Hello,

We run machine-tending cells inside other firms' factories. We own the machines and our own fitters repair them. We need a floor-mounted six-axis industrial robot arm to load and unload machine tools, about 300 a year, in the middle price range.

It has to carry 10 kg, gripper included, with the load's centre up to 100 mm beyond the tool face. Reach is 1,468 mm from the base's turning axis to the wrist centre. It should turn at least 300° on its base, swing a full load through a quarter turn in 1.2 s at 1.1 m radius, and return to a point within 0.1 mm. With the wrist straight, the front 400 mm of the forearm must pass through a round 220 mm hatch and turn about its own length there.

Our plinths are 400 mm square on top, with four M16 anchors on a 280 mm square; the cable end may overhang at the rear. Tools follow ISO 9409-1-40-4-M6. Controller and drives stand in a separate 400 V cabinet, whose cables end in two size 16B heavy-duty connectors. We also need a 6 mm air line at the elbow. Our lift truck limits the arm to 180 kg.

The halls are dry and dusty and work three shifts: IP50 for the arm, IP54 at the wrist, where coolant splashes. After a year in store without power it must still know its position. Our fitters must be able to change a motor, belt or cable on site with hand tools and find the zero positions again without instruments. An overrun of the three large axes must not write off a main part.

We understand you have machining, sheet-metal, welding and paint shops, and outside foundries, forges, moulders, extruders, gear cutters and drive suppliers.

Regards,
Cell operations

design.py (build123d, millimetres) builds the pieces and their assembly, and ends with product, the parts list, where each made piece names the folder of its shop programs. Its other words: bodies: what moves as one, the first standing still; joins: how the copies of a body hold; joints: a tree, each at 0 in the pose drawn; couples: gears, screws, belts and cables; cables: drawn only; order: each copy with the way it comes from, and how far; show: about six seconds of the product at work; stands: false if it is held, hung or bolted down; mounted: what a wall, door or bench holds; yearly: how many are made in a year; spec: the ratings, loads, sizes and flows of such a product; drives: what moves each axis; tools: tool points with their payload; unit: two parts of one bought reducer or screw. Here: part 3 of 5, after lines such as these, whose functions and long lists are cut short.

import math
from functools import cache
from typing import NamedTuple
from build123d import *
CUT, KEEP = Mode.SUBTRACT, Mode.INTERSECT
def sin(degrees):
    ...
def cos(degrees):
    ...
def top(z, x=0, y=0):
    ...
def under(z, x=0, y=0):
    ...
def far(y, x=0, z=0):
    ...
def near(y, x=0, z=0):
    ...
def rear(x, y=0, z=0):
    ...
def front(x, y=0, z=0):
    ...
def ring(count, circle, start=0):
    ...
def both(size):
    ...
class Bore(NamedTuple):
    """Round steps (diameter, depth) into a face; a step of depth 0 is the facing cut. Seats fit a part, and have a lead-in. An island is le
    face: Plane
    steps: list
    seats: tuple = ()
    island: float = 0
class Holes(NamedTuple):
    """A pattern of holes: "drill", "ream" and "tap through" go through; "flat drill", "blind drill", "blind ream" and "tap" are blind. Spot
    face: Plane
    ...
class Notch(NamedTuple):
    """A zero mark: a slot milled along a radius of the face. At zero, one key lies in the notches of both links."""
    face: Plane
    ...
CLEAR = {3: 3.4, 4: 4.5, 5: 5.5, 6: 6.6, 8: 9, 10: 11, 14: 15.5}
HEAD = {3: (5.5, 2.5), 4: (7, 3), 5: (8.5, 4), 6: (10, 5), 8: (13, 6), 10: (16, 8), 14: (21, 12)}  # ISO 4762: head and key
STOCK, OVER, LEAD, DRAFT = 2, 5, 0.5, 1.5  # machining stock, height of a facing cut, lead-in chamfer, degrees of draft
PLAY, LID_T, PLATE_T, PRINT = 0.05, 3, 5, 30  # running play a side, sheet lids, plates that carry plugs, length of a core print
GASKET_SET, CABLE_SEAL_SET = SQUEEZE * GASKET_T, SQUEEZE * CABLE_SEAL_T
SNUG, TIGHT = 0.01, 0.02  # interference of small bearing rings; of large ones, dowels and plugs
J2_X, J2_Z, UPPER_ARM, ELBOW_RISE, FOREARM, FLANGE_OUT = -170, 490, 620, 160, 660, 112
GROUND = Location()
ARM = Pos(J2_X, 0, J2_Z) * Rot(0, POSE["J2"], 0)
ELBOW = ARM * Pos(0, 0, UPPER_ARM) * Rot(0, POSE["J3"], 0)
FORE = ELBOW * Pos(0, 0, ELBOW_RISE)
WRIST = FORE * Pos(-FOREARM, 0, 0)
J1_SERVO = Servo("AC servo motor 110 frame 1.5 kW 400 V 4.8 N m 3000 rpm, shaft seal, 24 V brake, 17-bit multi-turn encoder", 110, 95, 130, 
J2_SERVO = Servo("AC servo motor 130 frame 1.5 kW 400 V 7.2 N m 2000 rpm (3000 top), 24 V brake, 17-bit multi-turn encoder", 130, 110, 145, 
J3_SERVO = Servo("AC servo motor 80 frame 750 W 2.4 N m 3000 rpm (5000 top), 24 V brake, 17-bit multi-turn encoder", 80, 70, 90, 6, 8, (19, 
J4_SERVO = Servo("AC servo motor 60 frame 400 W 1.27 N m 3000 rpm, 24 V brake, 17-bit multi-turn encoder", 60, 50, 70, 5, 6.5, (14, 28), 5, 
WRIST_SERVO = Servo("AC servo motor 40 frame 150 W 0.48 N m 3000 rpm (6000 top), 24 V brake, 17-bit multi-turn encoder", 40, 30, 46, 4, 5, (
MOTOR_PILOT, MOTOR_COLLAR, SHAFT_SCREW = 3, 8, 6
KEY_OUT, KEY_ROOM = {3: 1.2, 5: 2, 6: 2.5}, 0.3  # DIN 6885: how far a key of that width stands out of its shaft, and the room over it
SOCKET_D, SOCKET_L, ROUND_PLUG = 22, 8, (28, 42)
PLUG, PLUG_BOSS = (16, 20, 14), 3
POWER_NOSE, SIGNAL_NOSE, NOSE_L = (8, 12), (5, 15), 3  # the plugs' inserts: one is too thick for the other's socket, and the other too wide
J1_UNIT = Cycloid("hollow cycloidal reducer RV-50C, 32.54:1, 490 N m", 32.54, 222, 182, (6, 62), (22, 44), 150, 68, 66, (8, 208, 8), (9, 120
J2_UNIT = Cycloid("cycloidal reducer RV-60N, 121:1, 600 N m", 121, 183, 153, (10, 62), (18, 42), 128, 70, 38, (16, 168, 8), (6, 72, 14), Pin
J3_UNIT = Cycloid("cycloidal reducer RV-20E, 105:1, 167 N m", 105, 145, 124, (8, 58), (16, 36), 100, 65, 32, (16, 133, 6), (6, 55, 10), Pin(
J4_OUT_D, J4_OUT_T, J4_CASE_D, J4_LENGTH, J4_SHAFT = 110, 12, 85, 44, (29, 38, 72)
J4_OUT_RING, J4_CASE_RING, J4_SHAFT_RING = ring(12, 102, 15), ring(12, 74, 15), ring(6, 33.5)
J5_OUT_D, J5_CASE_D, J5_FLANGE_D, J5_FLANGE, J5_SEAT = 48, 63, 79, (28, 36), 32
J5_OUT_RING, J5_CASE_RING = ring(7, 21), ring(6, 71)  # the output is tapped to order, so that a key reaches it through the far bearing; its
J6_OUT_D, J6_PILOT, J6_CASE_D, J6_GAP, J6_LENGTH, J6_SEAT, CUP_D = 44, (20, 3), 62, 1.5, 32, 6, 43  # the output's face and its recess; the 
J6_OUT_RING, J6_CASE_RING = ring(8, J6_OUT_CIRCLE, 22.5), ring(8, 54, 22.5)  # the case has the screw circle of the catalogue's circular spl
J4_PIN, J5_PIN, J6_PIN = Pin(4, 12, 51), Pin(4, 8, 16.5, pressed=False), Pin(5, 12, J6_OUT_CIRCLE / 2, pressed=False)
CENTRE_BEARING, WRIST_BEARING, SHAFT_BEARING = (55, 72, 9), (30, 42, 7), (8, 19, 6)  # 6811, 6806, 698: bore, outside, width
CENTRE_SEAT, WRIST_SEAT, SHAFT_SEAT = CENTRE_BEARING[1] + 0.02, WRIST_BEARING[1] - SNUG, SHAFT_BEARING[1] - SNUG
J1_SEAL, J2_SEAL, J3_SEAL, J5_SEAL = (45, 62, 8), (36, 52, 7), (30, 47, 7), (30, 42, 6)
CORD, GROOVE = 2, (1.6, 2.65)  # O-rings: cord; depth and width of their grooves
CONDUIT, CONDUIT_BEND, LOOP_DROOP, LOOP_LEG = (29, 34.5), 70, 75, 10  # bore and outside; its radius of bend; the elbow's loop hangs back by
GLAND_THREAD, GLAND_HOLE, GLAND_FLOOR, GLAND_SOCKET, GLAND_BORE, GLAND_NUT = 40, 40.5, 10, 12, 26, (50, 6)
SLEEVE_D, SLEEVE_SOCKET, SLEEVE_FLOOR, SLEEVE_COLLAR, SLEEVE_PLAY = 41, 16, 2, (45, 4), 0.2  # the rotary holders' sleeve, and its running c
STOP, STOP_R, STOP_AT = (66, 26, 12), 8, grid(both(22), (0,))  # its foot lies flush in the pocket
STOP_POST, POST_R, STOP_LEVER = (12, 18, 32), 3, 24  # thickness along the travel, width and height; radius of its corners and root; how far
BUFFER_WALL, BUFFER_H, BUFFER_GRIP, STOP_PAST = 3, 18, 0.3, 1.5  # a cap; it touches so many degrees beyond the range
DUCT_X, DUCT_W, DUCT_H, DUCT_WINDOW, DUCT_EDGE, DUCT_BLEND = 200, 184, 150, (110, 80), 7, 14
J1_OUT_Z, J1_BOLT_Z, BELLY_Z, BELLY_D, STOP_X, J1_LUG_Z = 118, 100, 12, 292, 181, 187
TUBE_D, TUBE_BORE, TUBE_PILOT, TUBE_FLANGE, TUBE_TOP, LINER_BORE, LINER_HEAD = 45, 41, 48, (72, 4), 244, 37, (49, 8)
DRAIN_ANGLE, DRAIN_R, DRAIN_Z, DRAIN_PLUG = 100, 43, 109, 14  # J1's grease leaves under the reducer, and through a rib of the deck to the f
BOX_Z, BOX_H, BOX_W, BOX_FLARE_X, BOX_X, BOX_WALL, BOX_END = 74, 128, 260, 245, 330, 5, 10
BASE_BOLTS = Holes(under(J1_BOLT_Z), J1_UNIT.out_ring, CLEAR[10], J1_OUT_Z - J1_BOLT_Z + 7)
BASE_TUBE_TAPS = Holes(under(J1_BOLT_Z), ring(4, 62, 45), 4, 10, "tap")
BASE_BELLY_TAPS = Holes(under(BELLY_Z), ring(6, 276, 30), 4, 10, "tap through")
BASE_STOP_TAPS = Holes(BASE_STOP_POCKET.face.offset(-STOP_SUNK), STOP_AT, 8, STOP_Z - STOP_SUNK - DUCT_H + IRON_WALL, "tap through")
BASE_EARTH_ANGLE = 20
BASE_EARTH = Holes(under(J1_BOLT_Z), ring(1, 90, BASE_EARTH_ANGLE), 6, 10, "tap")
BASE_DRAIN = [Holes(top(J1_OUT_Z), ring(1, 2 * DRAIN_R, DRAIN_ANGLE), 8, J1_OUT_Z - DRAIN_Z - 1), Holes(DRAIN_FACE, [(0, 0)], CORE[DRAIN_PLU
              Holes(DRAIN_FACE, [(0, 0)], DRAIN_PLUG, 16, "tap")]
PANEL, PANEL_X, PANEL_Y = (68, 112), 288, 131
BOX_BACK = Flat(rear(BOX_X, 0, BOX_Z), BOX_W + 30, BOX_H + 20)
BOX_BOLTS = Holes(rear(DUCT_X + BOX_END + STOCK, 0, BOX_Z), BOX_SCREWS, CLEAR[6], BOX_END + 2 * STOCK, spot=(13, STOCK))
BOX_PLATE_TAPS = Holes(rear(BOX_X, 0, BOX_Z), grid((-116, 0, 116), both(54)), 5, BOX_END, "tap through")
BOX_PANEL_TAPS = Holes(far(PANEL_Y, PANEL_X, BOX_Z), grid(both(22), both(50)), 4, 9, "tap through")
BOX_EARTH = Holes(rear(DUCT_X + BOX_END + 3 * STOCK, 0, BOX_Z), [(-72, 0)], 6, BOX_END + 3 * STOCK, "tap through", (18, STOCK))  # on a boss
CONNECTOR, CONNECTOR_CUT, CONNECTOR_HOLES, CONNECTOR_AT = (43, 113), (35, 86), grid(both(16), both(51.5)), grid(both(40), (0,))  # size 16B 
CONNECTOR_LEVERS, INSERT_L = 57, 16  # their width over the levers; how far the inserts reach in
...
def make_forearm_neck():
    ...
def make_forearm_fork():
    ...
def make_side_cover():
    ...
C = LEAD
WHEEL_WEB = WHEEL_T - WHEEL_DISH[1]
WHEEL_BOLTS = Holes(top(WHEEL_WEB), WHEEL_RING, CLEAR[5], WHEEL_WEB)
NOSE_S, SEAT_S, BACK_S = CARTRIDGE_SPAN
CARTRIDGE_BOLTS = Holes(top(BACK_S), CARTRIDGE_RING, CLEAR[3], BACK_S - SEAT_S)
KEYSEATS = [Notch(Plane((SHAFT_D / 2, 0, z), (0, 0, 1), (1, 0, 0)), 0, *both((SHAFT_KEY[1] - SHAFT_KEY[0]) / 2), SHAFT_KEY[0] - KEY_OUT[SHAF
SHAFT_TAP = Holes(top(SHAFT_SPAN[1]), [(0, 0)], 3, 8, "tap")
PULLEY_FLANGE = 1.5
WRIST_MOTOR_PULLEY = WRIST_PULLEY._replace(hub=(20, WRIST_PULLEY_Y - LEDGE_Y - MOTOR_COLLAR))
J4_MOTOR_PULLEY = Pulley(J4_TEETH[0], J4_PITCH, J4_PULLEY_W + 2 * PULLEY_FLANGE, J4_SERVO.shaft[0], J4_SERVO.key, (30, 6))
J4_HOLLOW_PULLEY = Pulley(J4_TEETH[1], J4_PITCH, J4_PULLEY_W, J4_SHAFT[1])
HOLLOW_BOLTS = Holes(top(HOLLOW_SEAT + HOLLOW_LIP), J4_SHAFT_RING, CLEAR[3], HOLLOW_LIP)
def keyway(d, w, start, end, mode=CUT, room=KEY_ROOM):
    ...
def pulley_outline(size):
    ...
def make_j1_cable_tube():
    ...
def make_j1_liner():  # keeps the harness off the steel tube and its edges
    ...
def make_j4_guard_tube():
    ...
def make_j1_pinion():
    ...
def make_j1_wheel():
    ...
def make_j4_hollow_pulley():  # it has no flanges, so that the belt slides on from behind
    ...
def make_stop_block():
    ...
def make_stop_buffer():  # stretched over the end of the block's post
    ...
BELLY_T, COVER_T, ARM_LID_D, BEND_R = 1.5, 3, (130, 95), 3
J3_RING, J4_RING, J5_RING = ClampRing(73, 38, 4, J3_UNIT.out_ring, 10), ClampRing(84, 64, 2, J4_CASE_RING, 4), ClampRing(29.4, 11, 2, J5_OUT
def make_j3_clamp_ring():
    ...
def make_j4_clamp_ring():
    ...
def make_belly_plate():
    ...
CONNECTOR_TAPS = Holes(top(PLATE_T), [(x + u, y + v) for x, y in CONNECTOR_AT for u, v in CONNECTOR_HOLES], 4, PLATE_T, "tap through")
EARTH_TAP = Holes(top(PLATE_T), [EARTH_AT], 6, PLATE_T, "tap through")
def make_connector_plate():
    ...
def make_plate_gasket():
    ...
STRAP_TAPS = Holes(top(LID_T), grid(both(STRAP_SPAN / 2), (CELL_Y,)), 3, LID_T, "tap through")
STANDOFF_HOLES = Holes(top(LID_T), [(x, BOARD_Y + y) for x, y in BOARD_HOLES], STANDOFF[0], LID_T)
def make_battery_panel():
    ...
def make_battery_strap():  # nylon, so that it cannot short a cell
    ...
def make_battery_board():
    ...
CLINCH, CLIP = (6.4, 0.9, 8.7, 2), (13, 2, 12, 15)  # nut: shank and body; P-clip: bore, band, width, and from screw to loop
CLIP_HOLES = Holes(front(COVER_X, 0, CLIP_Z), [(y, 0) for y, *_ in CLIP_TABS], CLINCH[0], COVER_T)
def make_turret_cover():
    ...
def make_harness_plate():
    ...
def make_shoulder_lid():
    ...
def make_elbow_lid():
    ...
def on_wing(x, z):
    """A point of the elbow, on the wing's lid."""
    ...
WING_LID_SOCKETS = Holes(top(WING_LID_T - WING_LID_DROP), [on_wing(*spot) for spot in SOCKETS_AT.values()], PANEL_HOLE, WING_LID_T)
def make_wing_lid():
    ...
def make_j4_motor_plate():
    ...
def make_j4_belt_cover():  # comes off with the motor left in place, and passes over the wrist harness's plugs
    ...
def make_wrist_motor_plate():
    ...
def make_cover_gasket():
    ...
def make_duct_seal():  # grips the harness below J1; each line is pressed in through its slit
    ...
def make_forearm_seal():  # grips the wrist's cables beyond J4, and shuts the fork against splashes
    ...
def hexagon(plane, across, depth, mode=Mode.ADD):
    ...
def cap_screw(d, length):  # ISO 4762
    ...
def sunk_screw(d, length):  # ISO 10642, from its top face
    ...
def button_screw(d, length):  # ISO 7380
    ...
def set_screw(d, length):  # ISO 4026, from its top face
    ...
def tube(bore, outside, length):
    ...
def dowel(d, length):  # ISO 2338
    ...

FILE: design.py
@cache
def bearing_ring(size, outer):
    """The outer ring is drawn with the balls and shields, and runs in the inner ring's race."""
    bore, outside, width = size
    land = bore / 2 + (outside - bore) * 0.16
    race = [(land, 0), (land, 0.3 * width), (land - 0.5, width / 2), (land, 0.7 * width), (land, width)]
    with BuildPart() as part:
        if outer:
            shield = outside / 2 - (outside - bore) * 0.16
            spin(Plane.XY, [(outside / 2, 0), (shield, 0), (shield, 0.3), (land + PLAY, 0.3), *[(r + PLAY, z) for r, z in race[1:4]], (land + PLAY, width - 0.3), (shield, width - 0.3), (shield, width), (outside / 2, width)])
        else:
            spin(Plane.XY, [(bore / 2, 0), *race, (bore / 2, width)])
    return part.part


@cache
def lip_seal(size):  # DIN 3760, open toward +z
    bore, outside, width = size
    r, big = bore / 2, outside / 2 + 0.1  # the rubber jacket is oversize
    with BuildPart() as seal:
        spin(Plane.XY, [(r + 0.8, 0), (big, 0), (big, width), (big - 1.5, width), (big - 1.5, 1.5), (r + 2, 1.5), (r + 2, width - 1), (r + 0.8, width - 1), (r - 0.2, width - 2), (r + 0.8, width - 3.5)])
    return seal.part


@cache
def o_ring(bore):
    with BuildPart() as seal:
        Torus((bore + CORD) / 2, CORD / 2)
    return seal.part


V_RING = (GUARD_D - 0.4, 35, 40, 6)  # bore, body, lip and fitted width


def v_ring():
    """Its lip bears on z = 0."""
    bore, body, lip, width = V_RING
    with BuildPart() as seal:
        spin(Plane.XY, [(bore / 2, 2), (lip / 2 - 0.6, -0.2), (lip / 2, 0.5), (bore / 2 + 1.5, 2.7), (body / 2, 2.7), (body / 2 - 1, width), (bore / 2, width)])
    return seal.part


@cache
def parallel_key():  # DIN 6885 A
    with BuildPart() as key:
        slot(Plane.XY, KEYSEATS[0].start, KEYSEATS[0].end, SHAFT_KEY[0], SHAFT_KEY[0], Mode.ADD)
    return key.part


@cache
def stock_pulley(size):
    """A flanged pulley with a keyed bore; its hub lies below z = 0."""
    hub, length = size.hub
    with BuildPart() as wheel:
        extrude(pulley_outline(size), size.width, (0, 0, 1))
        for z in (0, size.width - PULLEY_FLANGE):
            rod(top(z), round(size.outside + 4), 0, PULLEY_FLANGE)
        if hub:
            rod(Plane.XY, hub, -length, 0)
            rod(rear(0, 0, -length / 2), 4, 0, hub, CUT)
        rod(Plane.XY, size.bore, -length, size.width, CUT)
        keyway(size.bore, size.key, -length, size.width)
    return wheel.part


GLAND_TAIL, GLAND_RIB = 12, (3, 5, 0.6)  # the rib snaps into the conduit's last groove: from, to, height


def gland_body(d, end):
    """Tail, hexagon and barrel. The rubber insert that grips the lines is drawn as a plain bore."""
    hexagon(Plane.XY, GLAND_NUT[0], GLAND_FLOOR)
    rod(Plane.XY, GLAND_THREAD, -GLAND_TAIL, 0)
    rod(Plane.XY, d, GLAND_FLOOR, end)
    spin(Plane.XY, [(0, -GLAND_TAIL), (CONDUIT[1] / 2, -GLAND_TAIL), (GLAND_BORE / 2, -2), (GLAND_BORE / 2, end), (0, end)], CUT)


def conduit_socket(depth):
    r, (start, end, rib) = CONDUIT[1] / 2, GLAND_RIB
    spin(top(GLAND_FLOOR), [(0, 0), (r, 0), (r, start), (r - rib, start), (r, end), (r, depth - 1), (r + 1, depth), (0, depth)], CUT)


@cache
def gland():
    """Its two halves close round the harness and the conduit's end."""
    with BuildPart() as body:
        gland_body(GLAND_THREAD + 4, GLAND_FLOOR + GLAND_SOCKET)
        conduit_socket(GLAND_SOCKET)
    return body.part


def sleeve_outside(play, mode):
    (collar, width), start = SLEEVE_COLLAR, GLAND_FLOOR - SLEEVE_FLOOR
    rod(Plane.XY, SLEEVE_D + 2 * play, start - play, GLAND_FLOOR + SLEEVE_SOCKET, mode)
    rod(Plane.XY, collar + 2 * play, start - play, start + width + play, mode)


@cache
def rotary_holder():
    """Its two halves close round the harness and the sleeve, whose collar runs in their groove."""
    with BuildPart() as body:
        gland_body(GLAND_NUT[0] - 1, GLAND_FLOOR + SLEEVE_SOCKET - 1)
        sleeve_outside(SLEEVE_PLAY, CUT)
    return body.part


@cache
def rotary_sleeve():
    """It is split too, holds the conduit's end and turns with it."""
    with BuildPart() as sleeve:
        sleeve_outside(0, Mode.ADD)
        rod(Plane.XY, CONDUIT[0], 0, GLAND_FLOOR, CUT)
        conduit_socket(SLEEVE_SOCKET)
    return sleeve.part


def conduit(corners):
    """Its slit is not drawn, and of its corrugations only the last at each end."""
    with BuildPart() as hose:
        with BuildLine() as path:
            FilletPolyline(*corners, radius=CONDUIT_BEND)
        with BuildSketch(far(corners[0][1], corners[0][0], corners[0][2])):
            Circle(CONDUIT[1] / 2)
            Circle(CONDUIT[0] / 2, mode=CUT)
        sweep(path=path.line)
        for x, y, z in (corners[0], corners[-1]):
            rod(far(y, x, z), CONDUIT[1] + 1, GLAND_RIB[0] - 0.1, GLAND_RIB[1] + 0.1, CUT, CONDUIT[1] - 2 * GLAND_RIB[2] - 0.2)
    return hose.part


def servo_body(servo, start, end):
    """The square body, its corners fluted for the screws."""
    pad(top(start), servo.frame, servo.frame, servo.frame / 12, end - start)
    flute = HEAD[servo.screw][0] + 1.5
    for angle in range(45, 360, 90):
        pad(on(top(start).rotated((0, 0, angle)), servo.circle / 2 + flute / 2, 0), 2 * flute, flute, flute / 2 - 0.1, end - start, CUT)


def socket_heights(servo):
    """Where the power socket and the encoder socket stand."""
    stator, brake, cap = servo.lengths
    return -stator - brake / 2 if servo.stalk or not servo.cap else 14 - stator, -stator - brake - (cap if servo.cap else PLUG[0]) / 2


def socket(servo, nose, z, radius, stalk=0):
    if servo.stalk:
        rod(rear(radius, 0, z), ROUND_PLUG[0] - 2, -6, stalk + 2)
        rod(rear(radius + stalk + 2, 0, z), SOCKET_D, 0, SOCKET_L)
        plug_nose(rear(radius + stalk + 2 + SOCKET_L, 0, z), nose, CUT)
    else:
        block((radius - 4, radius + PLUG_BOSS), both(PLUG[1] / 2), (z - PLUG[0] / 2, z + PLUG[0] / 2))
        plug_nose(rear(radius + PLUG_BOSS, 0, z), nose, CUT)


def plug_nose(plane, nose, mode, grip=0, length=NOSE_L):
    """One cut corner keys the plug."""
    z, y = ((size + grip) / 2 for size in nose)
    with BuildSketch(plane) as outline:
        Polygon((-y, -z), (y, -z), (y, z - 2), (y - 2, z), (-y, z), align=None)
    extrude(outline.sketch, length, -plane.z_dir, mode=mode)


def cap_radius(servo):
    return (servo.cap or servo.frame) / 2


def plug_places(servo):
    """The power plug and the encoder plug, on their sockets."""
    reach = (servo.frame / 2 + 2, cap_radius(servo) + servo.stalk + 2) if servo.stalk else (servo.frame / 2 + PLUG_BOSS, cap_radius(servo) + PLUG_BOSS)
    return [rear(x, 0, z).location for x, z in zip(reach, socket_heights(servo))]


def journal(servo):
    return servo.shaft[0] + (6 if servo.frame > 40 else 4)


@cache
def motor(servo):
    """Housing and stator."""
    with BuildPart() as case:
        pad(under(0), servo.frame, servo.frame, servo.frame / 12, servo.flange)
        servo_body(servo, -servo.lengths[0], -servo.flange)
        rod(Plane.XY, servo.pilot, 0, MOTOR_PILOT)
        rod(Plane.XY, journal(servo) + 2 * PLAY, -servo.lengths[0], MOTOR_PILOT, CUT)
        rod(Plane.XY, servo.frame / 2 + 1, 8 - servo.lengths[0], -servo.flange - 4, CUT)
        machine(Holes(top(0), servo.holes, CLEAR[servo.screw], servo.flange))
        if socket_heights(servo)[0] > -servo.lengths[0]:
            socket(servo, POWER_NOSE, socket_heights(servo)[0], servo.frame / 2)
    return case.part


@cache
def brake(servo):
    start, end = -sum(servo.lengths[:2]), -servo.lengths[0]
    with BuildPart() as case:
        servo_body(servo, start, end)
        rod(Plane.XY, journal(servo) + 1, start, end, CUT)
        rod(Plane.XY, 0.6 * servo.frame + 1, end - 8, end - 3, CUT)
        if socket_heights(servo)[0] < end:
            socket(servo, POWER_NOSE, socket_heights(servo)[0], servo.frame / 2)
    return case.part


@cache
def encoder(servo):
    start, end = -sum(servo.lengths), -sum(servo.lengths[:2])
    with BuildPart() as cap:
        if servo.cap:
            rod(Plane.XY, servo.cap, start, end)
            fillet(cap.faces().sort_by(Axis.Z)[0].edges(), 5)
        else:
            servo_body(servo, start, end)
        rod(Plane.XY, servo.frame / 2 + 4, start + 5, end, CUT)
        rod(Plane.XY, servo.frame / 2 + 5, start + 9, start + 10.6)  # its circuit board
        socket(servo, SIGNAL_NOSE, socket_heights(servo)[1], cap_radius(servo), servo.stalk)
    return cap.part


@cache
def rotor(servo):
    """Shaft with its key, magnet drum, brake disc and code disc."""
    (d, length), end = servo.shaft, -sum(servo.lengths[:2])
    with BuildPart() as shaft:
        rod(Plane.XY, journal(servo), end - 4, MOTOR_COLLAR if servo is not J3_SERVO else MOTOR_PILOT + 2)
        spin(Plane.XY, [(0, 0), (d / 2, 0), (d / 2, length - C), (d / 2 - C, length), (0, length)])
        rod(Plane.XY, servo.frame / 2, 8.1 - servo.lengths[0], -servo.flange - 4.1)
        rod(Plane.XY, 0.6 * servo.frame, -servo.lengths[0] - 7.5, -servo.lengths[0] - 3.5)
        rod(Plane.XY, servo.frame / 2, end - 6, end - 4)
        keyway(d, servo.key, MOTOR_COLLAR + 1, length - 1, Mode.ADD, 0)
        if d > 15:
            rod(top(length), SHAFT_SCREW, -18, 0, CUT)
    return shaft.part


@cache
def round_plug(nose):
    with BuildPart() as plug:
        d, length = ROUND_PLUG
        spin(Plane.XY, [(SOCKET_D / 2, 0), (d / 2, 0), (d / 2, length - 4), (d / 2 - 4, length), (0, length), (0, SOCKET_L + 2), (SOCKET_D / 2, SOCKET_L + 2)])
        plug_nose(top(SOCKET_L + 2), nose, Mode.ADD, -4 * PLAY, NOSE_L + 1)
    return plug.part


@cache
def angle_plug(nose):
    with BuildPart() as plug:
        pad(Plane.XY, PLUG[1], PLUG[0], 3, PLUG[2])
        plug_nose(Plane.XY, nose, Mode.ADD, 2 * TIGHT)
    return plug.part


def pilot_groove(unit):
    return unit.flange[1] + 5


@cache
def cycloid_case(unit):
    """The pin ring, with the outer races of the main bearings."""
    (z0, z1), (f0, f1), r, bore = unit.case, unit.flange, unit.pilot / 2, unit.carrier / 2 + PLAY
    with BuildPart() as case:
        spin(Plane.XY, [(bore, z0), (r - 2, z0), (r - 2, f0), (unit.outside / 2, f0), (unit.outside / 2, f1), (r, f1), (r, z1 - 1), (r - 1, z1), (bore, z1),
                        (bore, f1 + 2 + PLAY), (bore + 6, f1 + 2 + PLAY), (bore + 6, f0 + 2 - PLAY), (bore, f0 + 2 - PLAY)])
        rod(top(pilot_groove(unit)), unit.pilot + 1, *both(GROOVE[1] / 2), CUT, unit.pilot - 2 * GROOVE[0])
        machine(Holes(top(f1), unit.case_ring, CLEAR[unit.case_screws[2]], f1 - f0))
    return case.part


def face_ring(unit):
    return 2 * DRAIN_R + 12 if unit is J1_UNIT else unit.hollow + 4


def out_taps(unit):
    return Holes(under(0), unit.out_ring, unit.out_screws[2], 2 * unit.out_screws[2], "tap")


CENTRE_GEAR_D, CENTRE_GEAR_Z = 84, 58


@cache
def cycloid_carrier(unit):
    """The output, with its cranks and lobed discs."""
    r, (f0, f1) = unit.carrier / 2, unit.flange
    with BuildPart() as carrier:
        spin(Plane.XY, [(0, 0), (r - C, 0), (r, C), (r, f0 + 2), (r + 6, f0 + 2), (r + 6, f1 + 2), (r, f1 + 2), (r, unit.length), (0, unit.length)])
        rod(Plane.XY, unit.hollow, 0, unit.length, CUT)
        rod(Plane.XY, face_ring(unit) + CORD + GROOVE[1], 0, GROOVE[0], CUT, face_ring(unit) + CORD - GROOVE[1])
        if unit is J1_UNIT:
            rod(Plane.XY, CENTRE_SEAT, CENTRE_GEAR_Z - 1 - CENTRE_BEARING[2], unit.length, CUT)
            rod(Plane.XY, CENTRE_GEAR_D + 1, CENTRE_GEAR_Z - 1, unit.length, CUT)
            rod(Plane.XY, face_ring(unit) - 3, 0, 2, CUT)  # the grease comes down through the cranks' bores to this recess, over the base's drain
            machine(Holes(under(0), ring(3, 2 * DRAIN_R), 8, unit.length))
        machine(out_taps(unit), unit.pin.seat)
    return carrier.part


CENTRE_GEAR_TAPS = Holes(top(WHEEL_Z - J1_OUT_Z), WHEEL_RING, 5, 11, "tap")


@cache
def centre_gear():
    """The hollow input of the J1 reducer, with a journal at each end."""
    r, seat, roof = (CENTRE_BEARING[0] + SNUG) / 2, WHEEL_Z - J1_OUT_Z, GEAR_ROOF_Z - J1_OUT_Z
    low, high = CENTRE_GEAR_Z - 1 - CENTRE_BEARING[2], roof + CENTRE_BEARING[2]
    with BuildPart() as gear:
        spin(Plane.XY, [(24, low), (r - C, low), (r, low + C), (r, CENTRE_GEAR_Z - 1), (r + 2.5, CENTRE_GEAR_Z - 1), (r + 2.5, CENTRE_GEAR_Z), (CENTRE_GEAR_D / 2, CENTRE_GEAR_Z), (CENTRE_GEAR_D / 2, seat),
                        (WHEEL_BORE / 2, seat), (WHEEL_BORE / 2, seat + WHEEL_WEB), (r + 2, seat + WHEEL_WEB + 1), (r + 2, roof), (r, roof), (r, high - C), (r - C, high), (24, high)])
        machine(CENTRE_GEAR_TAPS)
    return gear.part


def input_span(servo):
    """The input gear of J2 or J3 along its motor's shaft: from the collar to its end."""
    return MOTOR_COLLAR if servo is J2_SERVO else MOTOR_PILOT + 2, servo.shaft[1] + 12


@cache
def input_gear(servo, seal):
    (start, end), (d, length) = input_span(servo), servo.shaft
    with BuildPart() as gear:
        spin(Plane.XY, [(d / 2, start), (seal[0] / 2, start), (seal[0] / 2, end - 2), (seal[0] / 2 - 1, end), (CLEAR[SHAFT_SCREW] / 2, end), (CLEAR[SHAFT_SCREW] / 2, length + 1), (d / 2, length + 1)])
        keyway(d, servo.key, start, length)
    return gear.part


def flexspline(d, start, end):
    spin(Plane.XY, [(d / 2 - 0.8, start), (d / 2, start), (d / 2, end), (d / 2 - 0.8, end)])


@cache
def j4_flexspline():
    with BuildPart() as out:
        bore = J4_SHAFT[1] / 2 + PLAY
        spin(Plane.XY, [(bore, 0), (J4_OUT_D / 2 - C, 0), (J4_OUT_D / 2, C), (J4_OUT_D / 2, J4_OUT_T), (46, J4_OUT_T), (46, 26), (39, 26), (39, 23), (42, 19), (39, 15), (39, 10), (bore, 10)])
        flexspline(62, 10, 37)
        machine(Holes(top(J4_OUT_T), J4_OUT_RING, CLEAR[4], J4_OUT_T), J4_PIN.seat)
    return out.part


J4_CASE_TAPS, J4_SHAFT_TAPS = Holes(top(J4_LENGTH), J4_CASE_RING, 4, 10, "tap"), Holes(top(J4_SHAFT[2]), J4_SHAFT_RING, 3, 7, "tap")


@cache
def j4_circular_spline():
    with BuildPart() as case:
        bore, race = J4_SHAFT[1] / 2 + PLAY, 39 - PLAY
        spin(Plane.XY, [(31.1, 11), (race, 11), (race, 15), (race + 3, 19), (race, 23), (race, 27), (J4_CASE_D / 2, 27), (J4_CASE_D / 2, J4_LENGTH - C), (J4_CASE_D / 2 - C, J4_LENGTH), (bore, J4_LENGTH), (bore, 37.5), (31.1, 37.5)])
        machine(J4_CASE_TAPS)
    return case.part


@cache
def j4_wave_generator():
    bore, d, end = J4_SHAFT
    with BuildPart() as shaft:
        spin(Plane.XY, [(bore / 2, 3), (d / 2, 3), (d / 2, 10.1), (d / 2 + 3, 10.1), (d / 2 + 3, 28), (30.15, 28), (30.15, 37.4), (d / 2, 37.4), (d / 2, end - C), (d / 2 - C, end), (bore / 2, end)])
        machine(J4_SHAFT_TAPS)
    return shaft.part


J5_OUT_TAPS, J6_OUT_TAPS, J6_RECESS = Holes(under(0), J5_OUT_RING, 5, 11, "tap"), Holes(under(0), J6_OUT_RING, 4, 9, "tap"), Bore(under(0), [J6_PILOT], J6_PILOT[:1])
J6_PORT, J6_CAM_FLOOR = Holes(under(J6_PILOT[1]), [(0, 0)], 8, 12, "tap through"), 2  # the port reaches the wave generator's screw
J5_SHAFT_TAP, J6_CASE_MARK = SHAFT_TAP._replace(face=top(SHAFT_SPAN[1] + J5_OUT_Y)), Notch(under(J6_GAP), 180, FLANGE_MARK.start + 2, J6_CASE_D / 2 + 3)
CAM_R = CUP_D / 2 - 0.85


def cup_output(d, end, *holes):
    """Output flange with the inner race of the crossed-roller bearing, and the flexspline cup."""
    with BuildPart() as out:
        spin(Plane.XY, [(0, 0), (d / 2 - C, 0), (d / 2, C), (d / 2, 8), (d / 2 + 2, 10), (d / 2, 12), (d / 2, 15), (0, 15)])
        flexspline(CUP_D, 15, end)
        machine(*holes)
    return out.part


def race(d, start, end):
    r = d / 2 + PLAY
    return [(CUP_D / 2 + 0.1, end), (CUP_D / 2 + 0.1, 15.5), (r, 15.5), (r, 12), (r + 2, 10), (r, 8), (r, start)]


@cache
def j5_flexspline():
    return cup_output(J5_OUT_D, 30, J5_OUT_TAPS, J5_PIN.seat)


@cache
def j5_circular_spline():
    with BuildPart() as case:
        r, (z0, z1) = J5_CASE_D / 2, J5_FLANGE
        spin(Plane.XY, [(r - 1, 6), (r, 7), (r, z0), (J5_FLANGE_D / 2, z0), (J5_FLANGE_D / 2, z1), (20, z1), (20, z1 + 1), (5.5 + PLAY, z1 + 1), (5.5 + PLAY, 30.1), *race(J5_OUT_D, 6, 30.1)])
        machine(Holes(top(z1), J5_CASE_RING, CLEAR[4], z1 - z0, spot=(8.6, z1 - J5_SEAT)))
    return case.part


@cache
def j5_wave_generator():
    seat, end = WRIST_PULLEY_Y + J5_OUT_Y, SHAFT_SPAN[1] + J5_OUT_Y
    with BuildPart() as shaft:
        spin(Plane.XY, [(0, 15.1), (5.5, 15.1), (5.5, 22), (CAM_R, 22), (CAM_R, 30), (5.5, 30), (5.5, seat), (SHAFT_D / 2, seat), (SHAFT_D / 2, end - C), (SHAFT_D / 2 - C, end), (0, end)])
        keyway(SHAFT_D, SHAFT_KEY[0], seat + 1, end - 1, Mode.ADD, 0)
        machine(J5_SHAFT_TAP)
    return shaft.part


@cache
def j6_flexspline():
    return cup_output(J6_OUT_D, 29, J6_RECESS, J6_OUT_TAPS, J6_PORT, J6_PIN.seat)


@cache
def j6_circular_spline():
    with BuildPart() as case:
        r, pilot = J6_CASE_D / 2, CARTRIDGE_FLANGE_D / 2
        spin(Plane.XY, [(r - C, J6_GAP), (r, J6_GAP + C), (r, J6_LENGTH), (pilot, J6_LENGTH), (pilot, J6_LENGTH + 2), (pilot - C, J6_LENGTH + 2.5), (8, J6_LENGTH + 2.5), (8, 29.5), *race(J6_OUT_D, J6_GAP, 29.5)])
        machine(Holes(under(J6_GAP), J6_CASE_RING, CLEAR[3], J6_LENGTH - J6_GAP, spot=(6, J6_SEAT - J6_GAP)), J6_CASE_MARK)
    return case.part


@cache
def j6_wave_generator():
    with BuildPart() as cam:
        seat, floor, eye = J6_OUT_Z - WRIST_PULLEY_Y, J6_OUT_Z - SHAFT_SPAN[1], CLEAR[SHAFT_TAP.d] / 2
        spin(Plane.XY, [(eye, floor - J6_CAM_FLOOR), (7.5, floor - J6_CAM_FLOOR), (7.5, floor), (CAM_R, floor), (CAM_R, 29), (7.5, 29), (7.5, seat - 1), (SHAFT_D / 2, seat - 1), (SHAFT_D / 2, floor), (eye, floor)])
        keyway(SHAFT_D, SHAFT_KEY[0], floor, seat)
    return cam.part

@cache
def mitre_gear():
    """A stock straight mitre gear; the apex of its pitch cone is the origin."""
    pitch, (hub, start, end) = MITRE_MODULE * MITRE_TEETH / 2, MITRE_HUB
    cone = pitch / sin(45)
    inner = 1 - MITRE_FACE / cone

    def back(height, side=0, k=1):
        """A point on the back cone: above the pitch line, and sideways."""
        return (pitch + height * cos(45)) * k, side * k, (pitch - height * sin(45)) * k

    flank = [(-1.25, 0.3), (0, 0.88), (1.1, 1.4)]
    with BuildPart() as gear:
        heel, foot, toe, root = (back(h, 0, k)[::2] for h, k in ((1, 1), (-3, 1), (1, inner), (-2, inner)))
        spin(Plane.XY, [(SHAFT_D / 2, root[1]), root, toe, heel, foot, (hub / 2, start), (hub / 2, end), (SHAFT_COLLAR / 2, end), (SHAFT_COLLAR / 2, MITRE_MOUNT), (SHAFT_D / 2, MITRE_MOUNT)])
        ends = [Face(Wire.make_polygon([back(h * MITRE_MODULE, way * w * MITRE_MODULE, k) for way in both(1) for h, w in flank[::way]])) for k in (inner - 0.05, 1.05)]
        gap = loft(ends, ruled=True, mode=Mode.PRIVATE)
        with PolarLocations(0, MITRE_TEETH):
            add(gap, mode=CUT)
        keyway(SHAFT_D, SHAFT_KEY[0], 0, MITRE_MOUNT)
        rod(rear(0, 0, MITRE_SCREW), 4, 0, hub, CUT)
    return gear.part


BELT_BACK, BELT_W = {3: 1.2, 5: 1.7}, {3: 6, 5: 9}


@cache
def belt(driven, driver, centres):
    """A toothed belt, drawn by its back."""
    with BuildPart() as band:
        with BuildSketch(top(-BELT_W[driven.pitch] / 2)):
            belt_outline(driven.outside / 2 + BELT_BACK[driven.pitch], driver.outside / 2 + BELT_BACK[driven.pitch], centres)
            belt_outline(driven.outside / 2, driver.outside / 2, centres, CUT)
        extrude(amount=BELT_W[driven.pitch])
    return band.part


@cache
def connector():
    """A bulkhead housing with its two locking levers and its insert."""
    with BuildPart() as housing:
        pad(Plane.XY, *CONNECTOR, 4, 4)
        pad(top(4), CONNECTOR[0] - 6, 93, 5, 23)
        pad(under(0), CONNECTOR_CUT[0] - 2, CONNECTOR_CUT[1] - 4, 3, INSERT_L)
        pad(under(27), 30, 80, 3, 14, CUT)
        for way in both(1):
            block(both(CONNECTOR_LEVERS / 2), (way * 26, way * 46), (14, 24))
            block(both(CONNECTOR_LEVERS / 2), (way * 40, way * 46), (24, 34))
        machine(Holes(top(4), CONNECTOR_HOLES, CLEAR[4], 4))
    return housing.part


@cache
def air_union():
    with BuildPart() as union:
        hexagon(Plane.XY, UNION_NUT[0], 5)
        rod(Plane.XY, UNION_THREAD, -12, 14)
        rod(Plane.XY, 6, -12, 14, CUT)
    return union.part


@cache
def thin_nut(d, across, height):
    with BuildPart() as nut:
        hexagon(Plane.XY, across, height)
        rod(Plane.XY, d, 0, height, CUT)
    return nut.part


def earth_nut():  # ISO 7040 M6
    with BuildPart() as nut:
        hexagon(Plane.XY, 10, 5.2)
        rod(Plane.XY, 9.4, 5.2, 7)
        rod(Plane.XY, EARTH_TAP.d, 0, 7, CUT)
    return nut.part


LUG_T, LUG_BARREL = 1, (5, 10, 18)  # diameter, from, to


@cache
def ring_lug():
    with BuildPart() as lug:
        d, start, end = LUG_BARREL
        rod(Plane.XY, 12, 0, LUG_T, bore=6.4)
        block((-start - 2, -5), both(d / 2), (0, LUG_T))
        rod(front(0, 0, d / 2 + 0.2), d, start, end)
    return lug.part


@cache
def clinch_nut():
    with BuildPart() as nut:
        shank, sunk, body, height = CLINCH
        spin(Plane.XY, [(2.5, -sunk), (shank / 2, -sunk), (shank / 2, 0), (body / 2, 0), (body / 2, height), (2.5, height)])
    return nut.part


@cache
def cable_clip():
    with BuildPart() as clip:
        bore, band, width, arm = CLIP
        block((-6, arm), both(width / 2), (0, band))
        rod(far(0, arm, bore / 2 + band), bore + 2 * band - 0.2, *both(width / 2), bore=bore)
        rod(Plane.XY, 5.3, 0, band, CUT)
    return clip.part


@cache
def panel_socket(power):
    """It goes through the plate from behind, with its cable on; its flange bears on z = 0. For power it is female, for an encoder male."""
    with BuildPart() as body:
        rod(Plane.XY, PANEL_FLANGE[0], -PANEL_FLANGE[1], 0)
        rod(Plane.XY, PANEL_THREAD - 2, -PANEL_TAIL, 0)
        rod(Plane.XY, PANEL_THREAD, 0, PANEL_NECK)
        if power:
            rod(top(PANEL_NECK), M12, -M12_L, 0, CUT)
        else:
            rod(top(PANEL_NECK), M12, 0, M12_L - 1)
    return body.part


@cache
def m12_plug(power):
    """It stands on its socket's neck. For power it is male, for an encoder female."""
    r = (M12_POWER_D if power else M12_SIGNAL_D) / 2
    with BuildPart() as plug:
        spin(Plane.XY, [(0, 0), (r, 0), (r, M12_PLUG_L - 12), (r - 3, M12_PLUG_L), (0, M12_PLUG_L)])
        if power:
            rod(Plane.XY, M12, 1 - M12_L, 0)
        else:
            rod(Plane.XY, M12, 0, M12_L, CUT)
    return plug.part


@cache
def cell():
    with BuildPart() as can:
        Cylinder(CELL_D / 2, CELL_L, rotation=(90, 0, 0))
        fillet(can.edges().filter_by(GeomType.CIRCLE), 1)
    return can.part


# ---------------------------------------------------------------- where the parts stand
def at(link, plane):
    return link * plane.location


def up(z):
    return Pos(0, 0, z)


FLIP = Rot(180, 0, 0)
J1_AT, J2_AT, J3_AT = at(GROUND, top(J1_OUT_Z)), at(GROUND, near(J2_OUT_Y, J2_X, J2_Z)), at(ELBOW, near(J3_OUT_Y))
J2_OUT, J3_OUT = at(ARM, near(J2_OUT_Y)), at(ARM, near(J3_OUT_Y, 0, UPPER_ARM))
J4_AT, J5_AT, J6_AT = at(FORE, rear(J4_OUT_X)), at(WRIST, near(J5_OUT_Y)), at(WRIST, top(-J6_OUT_Z))
MESH = Rot(0, 0, MOTOR_ANGLE + 180)
J4_IN, CROSS, DOWN = J4_AT * Rot(0, 0, 90), at(WRIST, far(0)), at(WRIST, under(0))
J6_IN = DOWN * Rot(0, 0, 180 / MITRE_TEETH)
MOTORS = {"J1": (J1_SERVO, Pos(*J1_MOTOR_XY, J1_MOTOR_Z) * MESH * FLIP),
          "J2": (J2_SERVO, at(GROUND, far(J2_MOTOR_Y, J2_X, J2_Z))),
          "J3": (J3_SERVO, at(ELBOW, far(0))),
          "J4": (J4_SERVO, at(FORE, front(J4_X[1] + J4_PLATE_T, -J4_CENTRES)) * Rot(0, 0, 90)),
          "J5": (WRIST_SERVO, at(FORE, FORK_MOTOR_TAPS["J5"].face) * Rot(0, 0, 180)),
          "J6": (WRIST_SERVO, at(FORE, FORK_MOTOR_TAPS["J6"].face))}
M1, M2, M3, M4, M5, M6 = (place for _, place in MOTORS.values())
PLUGS = {axis: [place * plug for plug in plug_places(servo)] for axis, (servo, place) in MOTORS.items()}
POWER_PLUGS, SIGNAL_PLUGS = zip(*PLUGS.values())
PINION_AT, WHEEL_AT = M1 * up(MOTOR_COLLAR + PINION_L) * FLIP, MESH * up(WHEEL_Z)
PLATE_AT, PANEL_AT = at(GROUND, BOX_BACK.face) * up(GASKET_SET), at(GROUND, near(PANEL_Y + LID_T, PANEL_X, BOX_Z))
CONNECTORS = [PLATE_AT * Pos(x, y, PLATE_T) for x, y in CONNECTOR_AT]
CELLS = [PANEL_AT * Pos(x, CELL_Y, LID_T + CELL_D / 2) for x in both(CELL_D / 2)]
BOARD_AT, J4_PLATE_AT = PANEL_AT * Pos(0, BOARD_Y, STANDOFF[1]), at(FORE, rear(J4_X[1]))
STOPS = [at(GROUND, BASE_STOP_TAPS.face), *(at(ARM, taps.face) for taps in ARM_STOP_TAPS)]
LIDS = [at(GROUND, SIDE_FACES[1]), *(at(ARM, face) for face in LID_FACES), at(ELBOW, ELBOW_WING_FACE.face)]
GLAND_SHEETS = [LID_T, LID_T, LID_T, WING_LID_T]
GLANDS = [place * Pos(*spot, t) for place, spot, t in zip(LIDS, ((0, SIDE_PAD_Z - PORT_Z), (0, 0), (0, 0), on_wing(*GUIDE_AT)), GLAND_SHEETS)]
FIXED_GLANDS, SWIVELS = GLANDS[::3], GLANDS[1:3]
UNIONS, UNION_SHEETS = [PLATE_AT * Pos(*AIR_AT, PLATE_T), LIDS[3] * Pos(*on_wing(*UNION_AT), WING_LID_T)], [PLATE_T, WING_LID_T]
SOCKETS = [LIDS[3] * seat * FLIP for seat in screws(WING_LID_SOCKETS)]
WRIST_PLUGS = [place * up(PANEL_NECK) for place in SOCKETS]
EARTH, CLIPS = PLATE_AT * Pos(*EARTH_AT) * Rot(0, 180, 0), [up(RIM_Z) * seat for seat in screws(CLIP_HOLES)]
BONDS = [screws(BOX_EARTH, -STOCK)[0] * Rot(0, 0, 180), screws(BASE_EARTH)[0] * Rot(0, 0, BASE_EARTH_ANGLE + 180), ARM * screws(ARM_EARTH)[0] * Rot(0, 0, ARM_EARTH_ANGLE)]
SIDES = [at(FORE, side(way * FORK_Y)) for side, way in FORK_SIDES.values()]
WRIST_PULLEYS = [at(WRIST, near(-WRIST_PULLEY_Y)), CROSS * up(WRIST_PULLEY_Y)]
MOTOR_PULLEYS = [place * up(WRIST_PULLEY_Y - LEDGE_Y) for place in (M5, M6)]
J4_PULLEYS = [J4_IN * up(J4_PULLEY_X - J4_OUT_X), M4 * up(MOTOR_COLLAR + J4_MOTOR_PULLEY.width) * FLIP]
KEYS = [shaft * seat.plane.offset(-seat.depth).location for shaft in (CROSS, J6_IN) for seat in KEYSEATS]
PINS = {"J1": (J1_UNIT.pin, J1_AT), "J2": (J2_UNIT.pin, J2_OUT), "J3": (J3_UNIT.pin, J3_OUT), "J4": (J4_PIN, J4_AT), "J5": (J5_PIN, J5_AT), "J6": (J6_PIN, J6_AT)}
J3_RING_AT, J4_RING_AT, J5_RING_AT, J4_COVER_AT = at(ARM, ARM_J3_BOLTS.face), at(ELBOW, ELBOW_J4_BOLTS.face), CROSS * up(WRIST_BOLT_Y), J4_PLATE_AT * up(J4_PLATE_T)
SHAFT_BEARINGS = [shaft * up(z) for shaft in (CROSS, DOWN) for z in (NOSE_S, BACK_S - SHAFT_BEARING[2])]
CENTRE_BEARINGS = [J1_AT * up(CENTRE_GEAR_Z - 1 - CENTRE_BEARING[2]), up(GEAR_ROOF_Z)]
FLANGE_AT, WASHER = DOWN * up(J6_OUT_Z), (6.6, 32, 5)  # GB/T 892 A32: it clamps the J1 pinion against the motor's collar
J2_WASHER, END_WASHER, SPRING_WASHER = (15, 28, 2.5), (3.2, 12, 1), (6.4, 12, 0.5)


def over(link, holes, lift):
    return [link * seat for seat in screws(holes, lift)]


def on_key(place, z, d, key, length):
    """Where a set screw stands that bears on a key."""
    return place * rear(d / 2 + KEY_OUT[key] + length, 0, z).location


def output_dowel(axis):
    pin, place = PINS[axis]
    return place * Pos(-pin.radius, 0, -pin.proud) * dowel(pin.d, pin.length)


def conduit_ends(link, k):
    """A conduit stands still in its gland, and turns with the sleeve of its rotary holder, which is on the joint's axis."""
    return [(link.inverse() * place * up(GLAND_FLOOR)).position for place in (FIXED_GLANDS[k], SWIVELS[k])]


def shoulder_loop():
    ends = conduit_ends(GROUND, 0)
    slant = math.atan2(ends[0].Y - ends[1].Y, math.dist((ends[0].X, ends[0].Z), (ends[1].X, ends[1].Z)))
    corners = [end + (0, SLEEVE_SOCKET + CONDUIT_BEND * math.tan(math.pi / 4 + way * slant / 2), 0) for end, way in zip(ends, (1, -1))]
    return [tuple(p) for p in (ends[0], *corners, ends[1])]


def elbow_loop():
    """A long U that hangs back from its two ends, clear of the upper arm."""
    ends, knee = conduit_ends(ELBOW, 1), CONDUIT_BEND * math.tan(math.radians(LOOP_DROOP / 2))
    back = Vector(ends[0].Z, 0, -ends[0].X).normalized()
    leg = (Vector(0, cos(LOOP_DROOP), 0) + back * sin(LOOP_DROOP)) * (knee + LOOP_LEG + CONDUIT_BEND)
    knees = [Vector(end.X, ends[0].Y + GLAND_SOCKET + knee, end.Z) for end in ends]
    return [tuple(p) for p in (ends[0], knees[0], knees[0] + leg, knees[1] + leg, knees[1], ends[1])]


SHOULDER_LOOP, ELBOW_LOOP = shoulder_loop(), elbow_loop()


def case_screws(place, unit):
    return [place * seat for seat in seats(under(unit.flange[0]), unit.case_ring)]


def motor_screws(*axes):
    return [MOTORS[axis][1] * Pos(x, y, -MOTORS[axis][0].flange) * FLIP for axis in axes for x, y in MOTORS[axis][0].holes]


# Name: standard, thread, length, and the places by body. Screws on reducers are of class 12.9, the others 10.9.
# Grease plugs and the input gears' screws are set with thread sealant, all others with threadlocker. The spigots of the wrist are closed with liquid gasket.
CAP, SUNK, SET, BUTTON = "ISO4762", "ISO10642", "ISO4026", "ISO7380"
SCREWS = {
    "J1 carrier screw": (CAP, 10, 35, {"base": screws(BASE_BOLTS)}),
    "Tube screw": (CAP, 4, 12, {"base": screws(BASE_TUBE_TAPS, TUBE_FLANGE[1])}),
    "Belly screw": (CAP, 4, 10, {"base": screws(BASE_BELLY_TAPS, BELLY_T)}),
    "Box screw": (CAP, 6, 20, {"base": screws(BOX_BOLTS, -STOCK)}),
    "Plate screw": (CAP, 5, 14, {"base": screws(BOX_PLATE_TAPS, GASKET_SET + PLATE_T)}),
    "Connector screw": (CAP, 4, 8, {"base": over(PLATE_AT, CONNECTOR_TAPS, 4)}),
    "Earth screw": (CAP, 6, 16, {"base": over(PLATE_AT, EARTH_TAP, 0)}),
    "Bond screw": (CAP, 6, 10, {body: [place * up(LUG_T + SPRING_WASHER[2]) for place in spots] for body, spots in (("base", BONDS[:2]), ("upper arm", BONDS[2:]))}),
    "Drain plug": (SET, DRAIN_PLUG, 12, {"base": screws(BASE_DRAIN[-1], -1)}),
    "Panel screw": (CAP, 4, 10, {"base": screws(BOX_PANEL_TAPS, LID_T)}),
    "Strap screw": (CAP, 3, 5, {"base": over(PANEL_AT, STRAP_TAPS, STRAP_T)}),
    "Board screw": (CAP, 3, 8, {"base": [BOARD_AT * Pos(x, y, BOARD[2]) for x, y in BOARD_HOLES]}),
    "Stop screw": (SUNK, 8, 30, {"base": screws(BASE_STOP_TAPS, STOP[2]), "upper arm": [seat for taps in ARM_STOP_TAPS for seat in over(ARM, taps, STOP[2])]}),
    "J1 case screw": (CAP, 8, 40, {"turret": case_screws(J1_AT, J1_UNIT)}),
    "Wheel screw": (CAP, 5, 16, {"J1 input": over(WHEEL_AT, WHEEL_BOLTS, 0)}),
    "Pinion screw": (BUTTON, 6, 20, {"J1 rotor": [PINION_AT * FLIP * up(WASHER[2])]}),
    "Large motor screw": (CAP, 8, 25, {"turret": motor_screws("J1", "J2")}),
    "Turret cover screw": (CAP, 4, 10, {"turret": screws(TURRET_COVER_TAPS, COVER_T)}),
    "Clip screw": (CAP, 5, 8, {"turret": [clip * up(CLIP[1]) for clip in CLIPS]}),
    "Harness plate screw": (CAP, 8, 16, {"turret": screws(TURRET_SIDE_TAPS[1], LID_T)}),
    "Grease plug": (SET, 10, 10, {"turret": [seat for taps in (TURRET_J1_GREASE, *TURRET_J2_GREASE) for seat in screws(taps, 2)], "elbow": over(ELBOW, ELBOW_GREASE, 2)}),
    "J2 case screw": (CAP, 8, 40, {"turret": case_screws(J2_AT, J2_UNIT)}),
    "Input gear screw": (CAP, SHAFT_SCREW, 25, {"J2 rotor": [M2 * up(input_span(J2_SERVO)[1])], "J3 rotor": [M3 * up(input_span(J3_SERVO)[1])]}),
    "Hub grease plug": (SET, 8, 10, {"upper arm": [seat for port in ARM_GREASE for seat in over(ARM, port, 0)]}),
    "J2 carrier screw": (CAP, 14, 45, {"upper arm": over(ARM, ARM_J2_BOLTS, J2_WASHER[2])}),
    "J3 carrier screw": (CAP, 10, 35, {"upper arm": over(ARM, ARM_J3_BOLTS, J3_RING.t)}),
    "Lid screw": (CAP, 4, 10, {"upper arm": [seat for taps in ARM_LID_TAPS for seat in over(ARM, taps, LID_T)]}),
    "Wing lid screw": (CAP, 4, 12, {"elbow": over(ELBOW, ELBOW_WING_TAPS, WING_LID_T)}),
    "J3 case screw": (CAP, 6, 35, {"elbow": case_screws(J3_AT, J3_UNIT)}),
    "J3 motor screw": (CAP, 6, 18, {"elbow": motor_screws("J3")}),
    "J4 case screw": (CAP, 4, 20, {"elbow": over(ELBOW, ELBOW_J4_BOLTS, J4_RING.t)}),
    "J4 plate screw": (CAP, 4, 14, {"elbow": over(ELBOW, ELBOW_PLATE_TAPS, J4_PLATE_T)}),
    "J4 motor screw": (CAP, 5, 12, {"elbow": motor_screws("J4")}),
    "Belt cover screw": (CAP, 4, 16, {"elbow": over(ELBOW, ELBOW_COVER_TAPS, J4_PLATE_T + J4_COVER_T)}),
    "Hollow pulley screw": (CAP, 3, 8, {"J4 input": over(J4_PULLEYS[0], HOLLOW_BOLTS, 0)}),
    "J4 pulley screw": (SET, 4, 6, {"J4 rotor": [on_key(J4_PULLEYS[1], -J4_MOTOR_PULLEY.hub[1] / 2, J4_SERVO.shaft[0], J4_SERVO.key, 6)]}),
    "J4 output screw": (CAP, 4, 20, {"forearm": over(FORE, NECK_TAPS, J4_OUT_T)}),
    "Fork screw": (CAP, 6, 25, {"forearm": over(FORE, FORK_TAPS, JOINT_WALL)}),
    "J5 case screw": (CAP, 4, 12, {"forearm": over(FORE, FORK_BORE_TAPS["J5"], J5_SEAT - J5_FLANGE[0])}),
    "Cartridge screw": (CAP, 3, 10, {"forearm": over(CROSS, CARTRIDGE_BOLTS, 0), "wrist": over(DOWN, CARTRIDGE_BOLTS, 0)}),
    "Wrist motor screw": (CAP, 4, 10, {"forearm": motor_screws("J5", "J6")}),
    "Motor plate screw": (CAP, 4, 12, {"forearm": [seat for taps in FORK_MOTOR_TAPS.values() for seat in over(FORE, taps, MOTOR_PLATE[2])]}),
    "Cover screw": (CAP, 4, 16, {"forearm": [seat for taps in FORK_COVER_TAPS.values() for seat in over(FORE, taps, GASKET_SET + COVER_SEAT)]}),
    "Wrist pulley screw": (SET, 4, 4, {body: [on_key(place, -WRIST_MOTOR_PULLEY.hub[1] / 2, SHAFT_D, WRIST_SERVO.key, 4)] for body, place in zip(("J5 rotor", "J6 rotor"), MOTOR_PULLEYS)}),
    "Shaft end screw": (BUTTON, 3, 8, {body: [place * up(WRIST_PULLEY_W + END_WASHER[2])] for body, place in zip(("J5 input", "cross shaft"), WRIST_PULLEYS)}),
    "Mitre screw": (SET, 4, 4, {body: [on_key(place, MITRE_SCREW, SHAFT_D, SHAFT_KEY[0], 4)] for body, place in (("cross shaft", CROSS), ("J6 input", J6_IN))}),
    "J5 output screw": (CAP, 5, 16, {"wrist": [J5_RING_AT * Pos(x, y, J5_RING.t) for x, y in J5_RING.at]}),
    "Wrist grease plug": (SET, 6, 6, {"wrist": [seat for port in WRIST_GREASE for seat in over(WRIST, port, -0.5)]}),
    "J6 case screw": (CAP, 3, 35, {"wrist": over(WRIST, WRIST_J6_TAPS, J6_LENGTH - J6_SEAT)}),
    "Wave generator screw": (CAP, 3, 8, {"J6 input": over(J6_IN, SHAFT_TAP, J6_CAM_FLOOR)}),
    "J6 port plug": (SET, 8, 8, {"flange": over(J6_AT, J6_PORT, -0.5)}),
    "Flange screw": (CAP, 4, 16, {"flange": over(FLANGE_AT, FLANGE_BOLTS, -FLANGE_SPOT[1])}),
}


def places(name):
    return [place for group in SCREWS[name][3].values() for place in group]


def fasten(name):
    standard, d, length, _ = SCREWS[name]
    screw = {CAP: cap_screw, SUNK: sunk_screw, SET: set_screw, BUTTON: button_screw}[standard](d, length)
    return [place * screw for place in places(name)]


def each(spots, piece):
    return [place * piece for place in spots]


def pilot_ring(unit):
    """The bore of the pilot's O-ring, as stretched on."""
    return unit.pilot - 3


MOTOR_RING, FACE_LIFT = J1_SERVO.pilot - 2 * CORD, GROOVE[0] - CORD / 2

if __name__ == "__main__":
    assembly = Compound(children=[
        GROUND * make_base(),  # Base-1
        at(GROUND, under(BELLY_Z)) * make_belly_plate(),  # Belly plate-1
        up(J1_BOLT_Z) * make_j1_cable_tube(),  # J1 cable tube-1
        up(J1_BOLT_Z + FACE_LIFT) * o_ring(TUBE_PILOT),  # Tube O-ring-1
        up(TUBE_TOP) * make_j1_liner(),  # J1 liner-1
        *each(STOPS, make_stop_block()),  # Stop block
        *each([place * up(STOP[2] + STOP_POST[2] + BUFFER_WALL - BUFFER_H) for place in STOPS], make_stop_buffer()),  # Stop buffer
        at(GROUND, rear(DUCT_X, 0, BOX_Z)) * make_duct_seal(),  # Duct seal-1
        GROUND * make_connector_box(),  # Connector box-1
        PLATE_AT * up(-GASKET_SET) * make_plate_gasket(),  # Plate gasket-1
        PLATE_AT * make_connector_plate(),  # Connector plate-1
        CONNECTORS[0] * connector(),  # Power connector-1
        CONNECTORS[1] * connector(),  # Signal connector-1
        *each(UNIONS, air_union()),  # Air union
        *each([place * up(-t - UNION_NUT[1]) for place, t in zip(UNIONS, UNION_SHEETS)], thin_nut(UNION_THREAD, *UNION_NUT)),  # Union nut
        *each([EARTH, *BONDS], ring_lug()),  # Earth lug
        *each([place * up(LUG_T) for place in BONDS], tube(*SPRING_WASHER)),  # Bond washer
        EARTH * up(LUG_T) * earth_nut(),  # Earth nut-1
        PANEL_AT * make_battery_panel(),  # Battery panel-1
        *each(CELLS, cell()),  # Encoder cell
        PANEL_AT * Pos(0, CELL_Y, LID_T) * make_battery_strap(),  # Battery strap-1
        *each(over(PANEL_AT, STANDOFF_HOLES, -LID_T), tube(3, *STANDOFF)),  # Standoff
        BOARD_AT * make_battery_board(),  # Battery board-1

        J1_AT * cycloid_carrier(J1_UNIT),  # J1 reducer carrier-1
        J1_AT * cycloid_case(J1_UNIT),  # J1 reducer case-1

        J1_AT * MESH * centre_gear(),  # J1 reducer centre gear-1
        J1_AT * up(FACE_LIFT) * o_ring(face_ring(J1_UNIT)),  # J1 face O-ring-1
        J1_AT * up(pilot_groove(J1_UNIT)) * o_ring(pilot_ring(J1_UNIT)),  # J1 case O-ring-1
        *each(CENTRE_BEARINGS, bearing_ring(CENTRE_BEARING, True)),  # Centre bearing outer
        *each(CENTRE_BEARINGS, bearing_ring(CENTRE_BEARING, False)),  # Centre bearing inner
        up(J1_SEAL_Z) * FLIP * lip_seal(J1_SEAL),  # J1 lip seal-1
        WHEEL_AT * make_j1_wheel(),  # J1 wheel-1
        PINION_AT * make_j1_pinion(),  # J1 pinion-1
        PINION_AT * FLIP * tube(*WASHER),  # Pinion washer-1
        M1 * up(MOTOR_PILOT + FACE_LIFT) * o_ring(MOTOR_RING),  # J1 motor O-ring-1
        M1 * motor(J1_SERVO),  # J1 motor-1
        M1 * brake(J1_SERVO),  # J1 brake-1
        M1 * encoder(J1_SERVO),  # J1 encoder-1
        M1 * rotor(J1_SERVO),  # J1 rotor-1
        *each(POWER_PLUGS[:2], round_plug(POWER_NOSE)),  # Round plug
        *each(SIGNAL_PLUGS[:2], round_plug(SIGNAL_NOSE)),  # Round encoder plug
        GROUND * make_turret(),  # Turret-1
        up(RIM_Z) * make_turret_cover(),  # Turret cover-1
        *each([clip * FLIP * up(COVER_T) for clip in CLIPS], clinch_nut()),  # Clinch nut
        *each(CLIPS, cable_clip()),  # Cable clip
        LIDS[0] * make_harness_plate(),  # Harness plate-1
        *each(FIXED_GLANDS, gland()),  # Conduit gland
        *each(SWIVELS, rotary_holder()),  # Rotary holder
        *each(SWIVELS, rotary_sleeve()),  # Rotary sleeve
        *each([place * up(-t - GLAND_NUT[1]) for place, t in zip(GLANDS, GLAND_SHEETS)], thin_nut(GLAND_THREAD, *GLAND_NUT)),  # Gland nut
        GROUND * conduit(SHOULDER_LOOP),  # Shoulder conduit-1

        J2_AT * cycloid_case(J2_UNIT),  # J2 reducer case-1
        J2_OUT * cycloid_carrier(J2_UNIT),  # J2 reducer carrier-1
        M2 * input_gear(J2_SERVO, J2_SEAL),  # J2 reducer input gear-1
        J2_OUT * up(FACE_LIFT) * o_ring(face_ring(J2_UNIT)),  # J2 face O-ring-1
        J2_AT * up(pilot_groove(J2_UNIT)) * o_ring(pilot_ring(J2_UNIT)),  # J2 case O-ring-1
        M2 * up(J2_SEAL_Y - J2_MOTOR_Y - J2_SEAL[2]) * lip_seal(J2_SEAL),  # J2 lip seal-1
        M2 * motor(J2_SERVO),  # J2 motor-1
        M2 * brake(J2_SERVO),  # J2 brake-1
        M2 * encoder(J2_SERVO),  # J2 encoder-1
        M2 * rotor(J2_SERVO),  # J2 rotor-1
        ARM * make_upper_arm(),  # Upper arm-1
        *each(over(ARM, ARM_J2_BOLTS, 0), tube(*J2_WASHER)),  # J2 carrier washer
        J3_RING_AT * make_j3_clamp_ring(),  # J3 clamp ring-1
        LIDS[1] * make_shoulder_lid(),  # Shoulder lid-1
        LIDS[2] * make_elbow_lid(),  # Elbow lid-1

        J3_AT * cycloid_case(J3_UNIT),  # J3 reducer case-1
        J3_OUT * cycloid_carrier(J3_UNIT),  # J3 reducer carrier-1
        M3 * input_gear(J3_SERVO, J3_SEAL),  # J3 reducer input gear-1
        J3_OUT * up(FACE_LIFT) * o_ring(face_ring(J3_UNIT)),  # J3 face O-ring-1
        J3_AT * up(pilot_groove(J3_UNIT)) * o_ring(pilot_ring(J3_UNIT)),  # J3 case O-ring-1
        M3 * up(J3_SEAL_Y - J3_SEAL[2]) * lip_seal(J3_SEAL),  # J3 lip seal-1
        M3 * motor(J3_SERVO),  # J3 motor-1
        M3 * brake(J3_SERVO),  # J3 brake-1
        M3 * encoder(J3_SERVO),  # J3 encoder-1
        M3 * rotor(J3_SERVO),  # J3 rotor-1
        *each(POWER_PLUGS[2:], angle_plug(POWER_NOSE)),  # Angle plug
        *each(SIGNAL_PLUGS[2:], angle_plug(SIGNAL_NOSE)),  # Angle encoder plug
        ELBOW * make_elbow_housing(),  # Elbow housing-1
        LIDS[3] * make_wing_lid(),  # Wing lid-1
        ELBOW * conduit(ELBOW_LOOP),  # Elbow conduit-1
        *each(SOCKETS[:2], panel_socket(power=True)),  # Wrist socket
        *each(SOCKETS[2:], panel_socket(power=False)),  # Wrist encoder socket
        *each([place * up(WING_LID_T) for place in SOCKETS], thin_nut(PANEL_THREAD, *PANEL_NUT)),  # Socket nut
        *each(WRIST_PLUGS[:2], m12_plug(power=True)),  # Wrist plug
        *each(WRIST_PLUGS[2:], m12_plug(power=False)),  # Wrist encoder plug

        J4_AT * j4_circular_spline(),  # J4 circular spline-1
        J4_AT * j4_flexspline(),  # J4 flexspline-1
        J4_IN * j4_wave_generator(),  # J4 wave generator-1
        J4_AT * make_j4_guard_tube(),  # J4 guard tube-1
        J4_PULLEYS[0] * make_j4_hollow_pulley(),  # J4 hollow pulley-1
        J4_PULLEYS[1] * stock_pulley(J4_MOTOR_PULLEY),  # J4 motor pulley-1
        J4_RING_AT * make_j4_clamp_ring(),  # J4 clamp ring-1
        at(FORE, rear(J4_PULLEY_X + J4_PULLEY_W / 2)) * belt(J4_HOLLOW_PULLEY, J4_MOTOR_PULLEY, -J4_CENTRES),  # J4 belt-1
        J4_PLATE_AT * make_j4_motor_plate(),  # J4 motor plate-1
        J4_COVER_AT * make_j4_belt_cover(),  # J4 belt cover-1
        J4_COVER_AT * up(J4_COVER_T) * v_ring(),  # J4 V-ring-1
        M4 * motor(J4_SERVO),  # J4 motor-1
        M4 * brake(J4_SERVO),  # J4 brake-1
        M4 * encoder(J4_SERVO),  # J4 encoder-1
        M4 * rotor(J4_SERVO),  # J4 rotor-1

        FORE * make_forearm_neck(),  # Forearm neck-1
        FORE * make_forearm_fork(),  # Forearm fork-1
        at(FORE, rear(JOINT_X - CABLE_SEAL_SET)) * make_forearm_seal(),  # Forearm seal-1
        *each(over(FORE, FORK_DOWELS, -JOINT_DOWEL_PROUD), dowel(6, 16)),  # Fork dowel
        *each(SIDES, make_cover_gasket()),  # Cover gasket
        *each([side * up(GASKET_SET) for side in SIDES], make_side_cover()),  # Side cover
        *each([M5, M6], make_wrist_motor_plate()),  # Wrist motor plate
        *each([M5, M6], motor(WRIST_SERVO)),  # Wrist motor
        *each([M5, M6], brake(WRIST_SERVO)),  # Wrist brake
        *each([M5, M6], encoder(WRIST_SERVO)),  # Wrist encoder
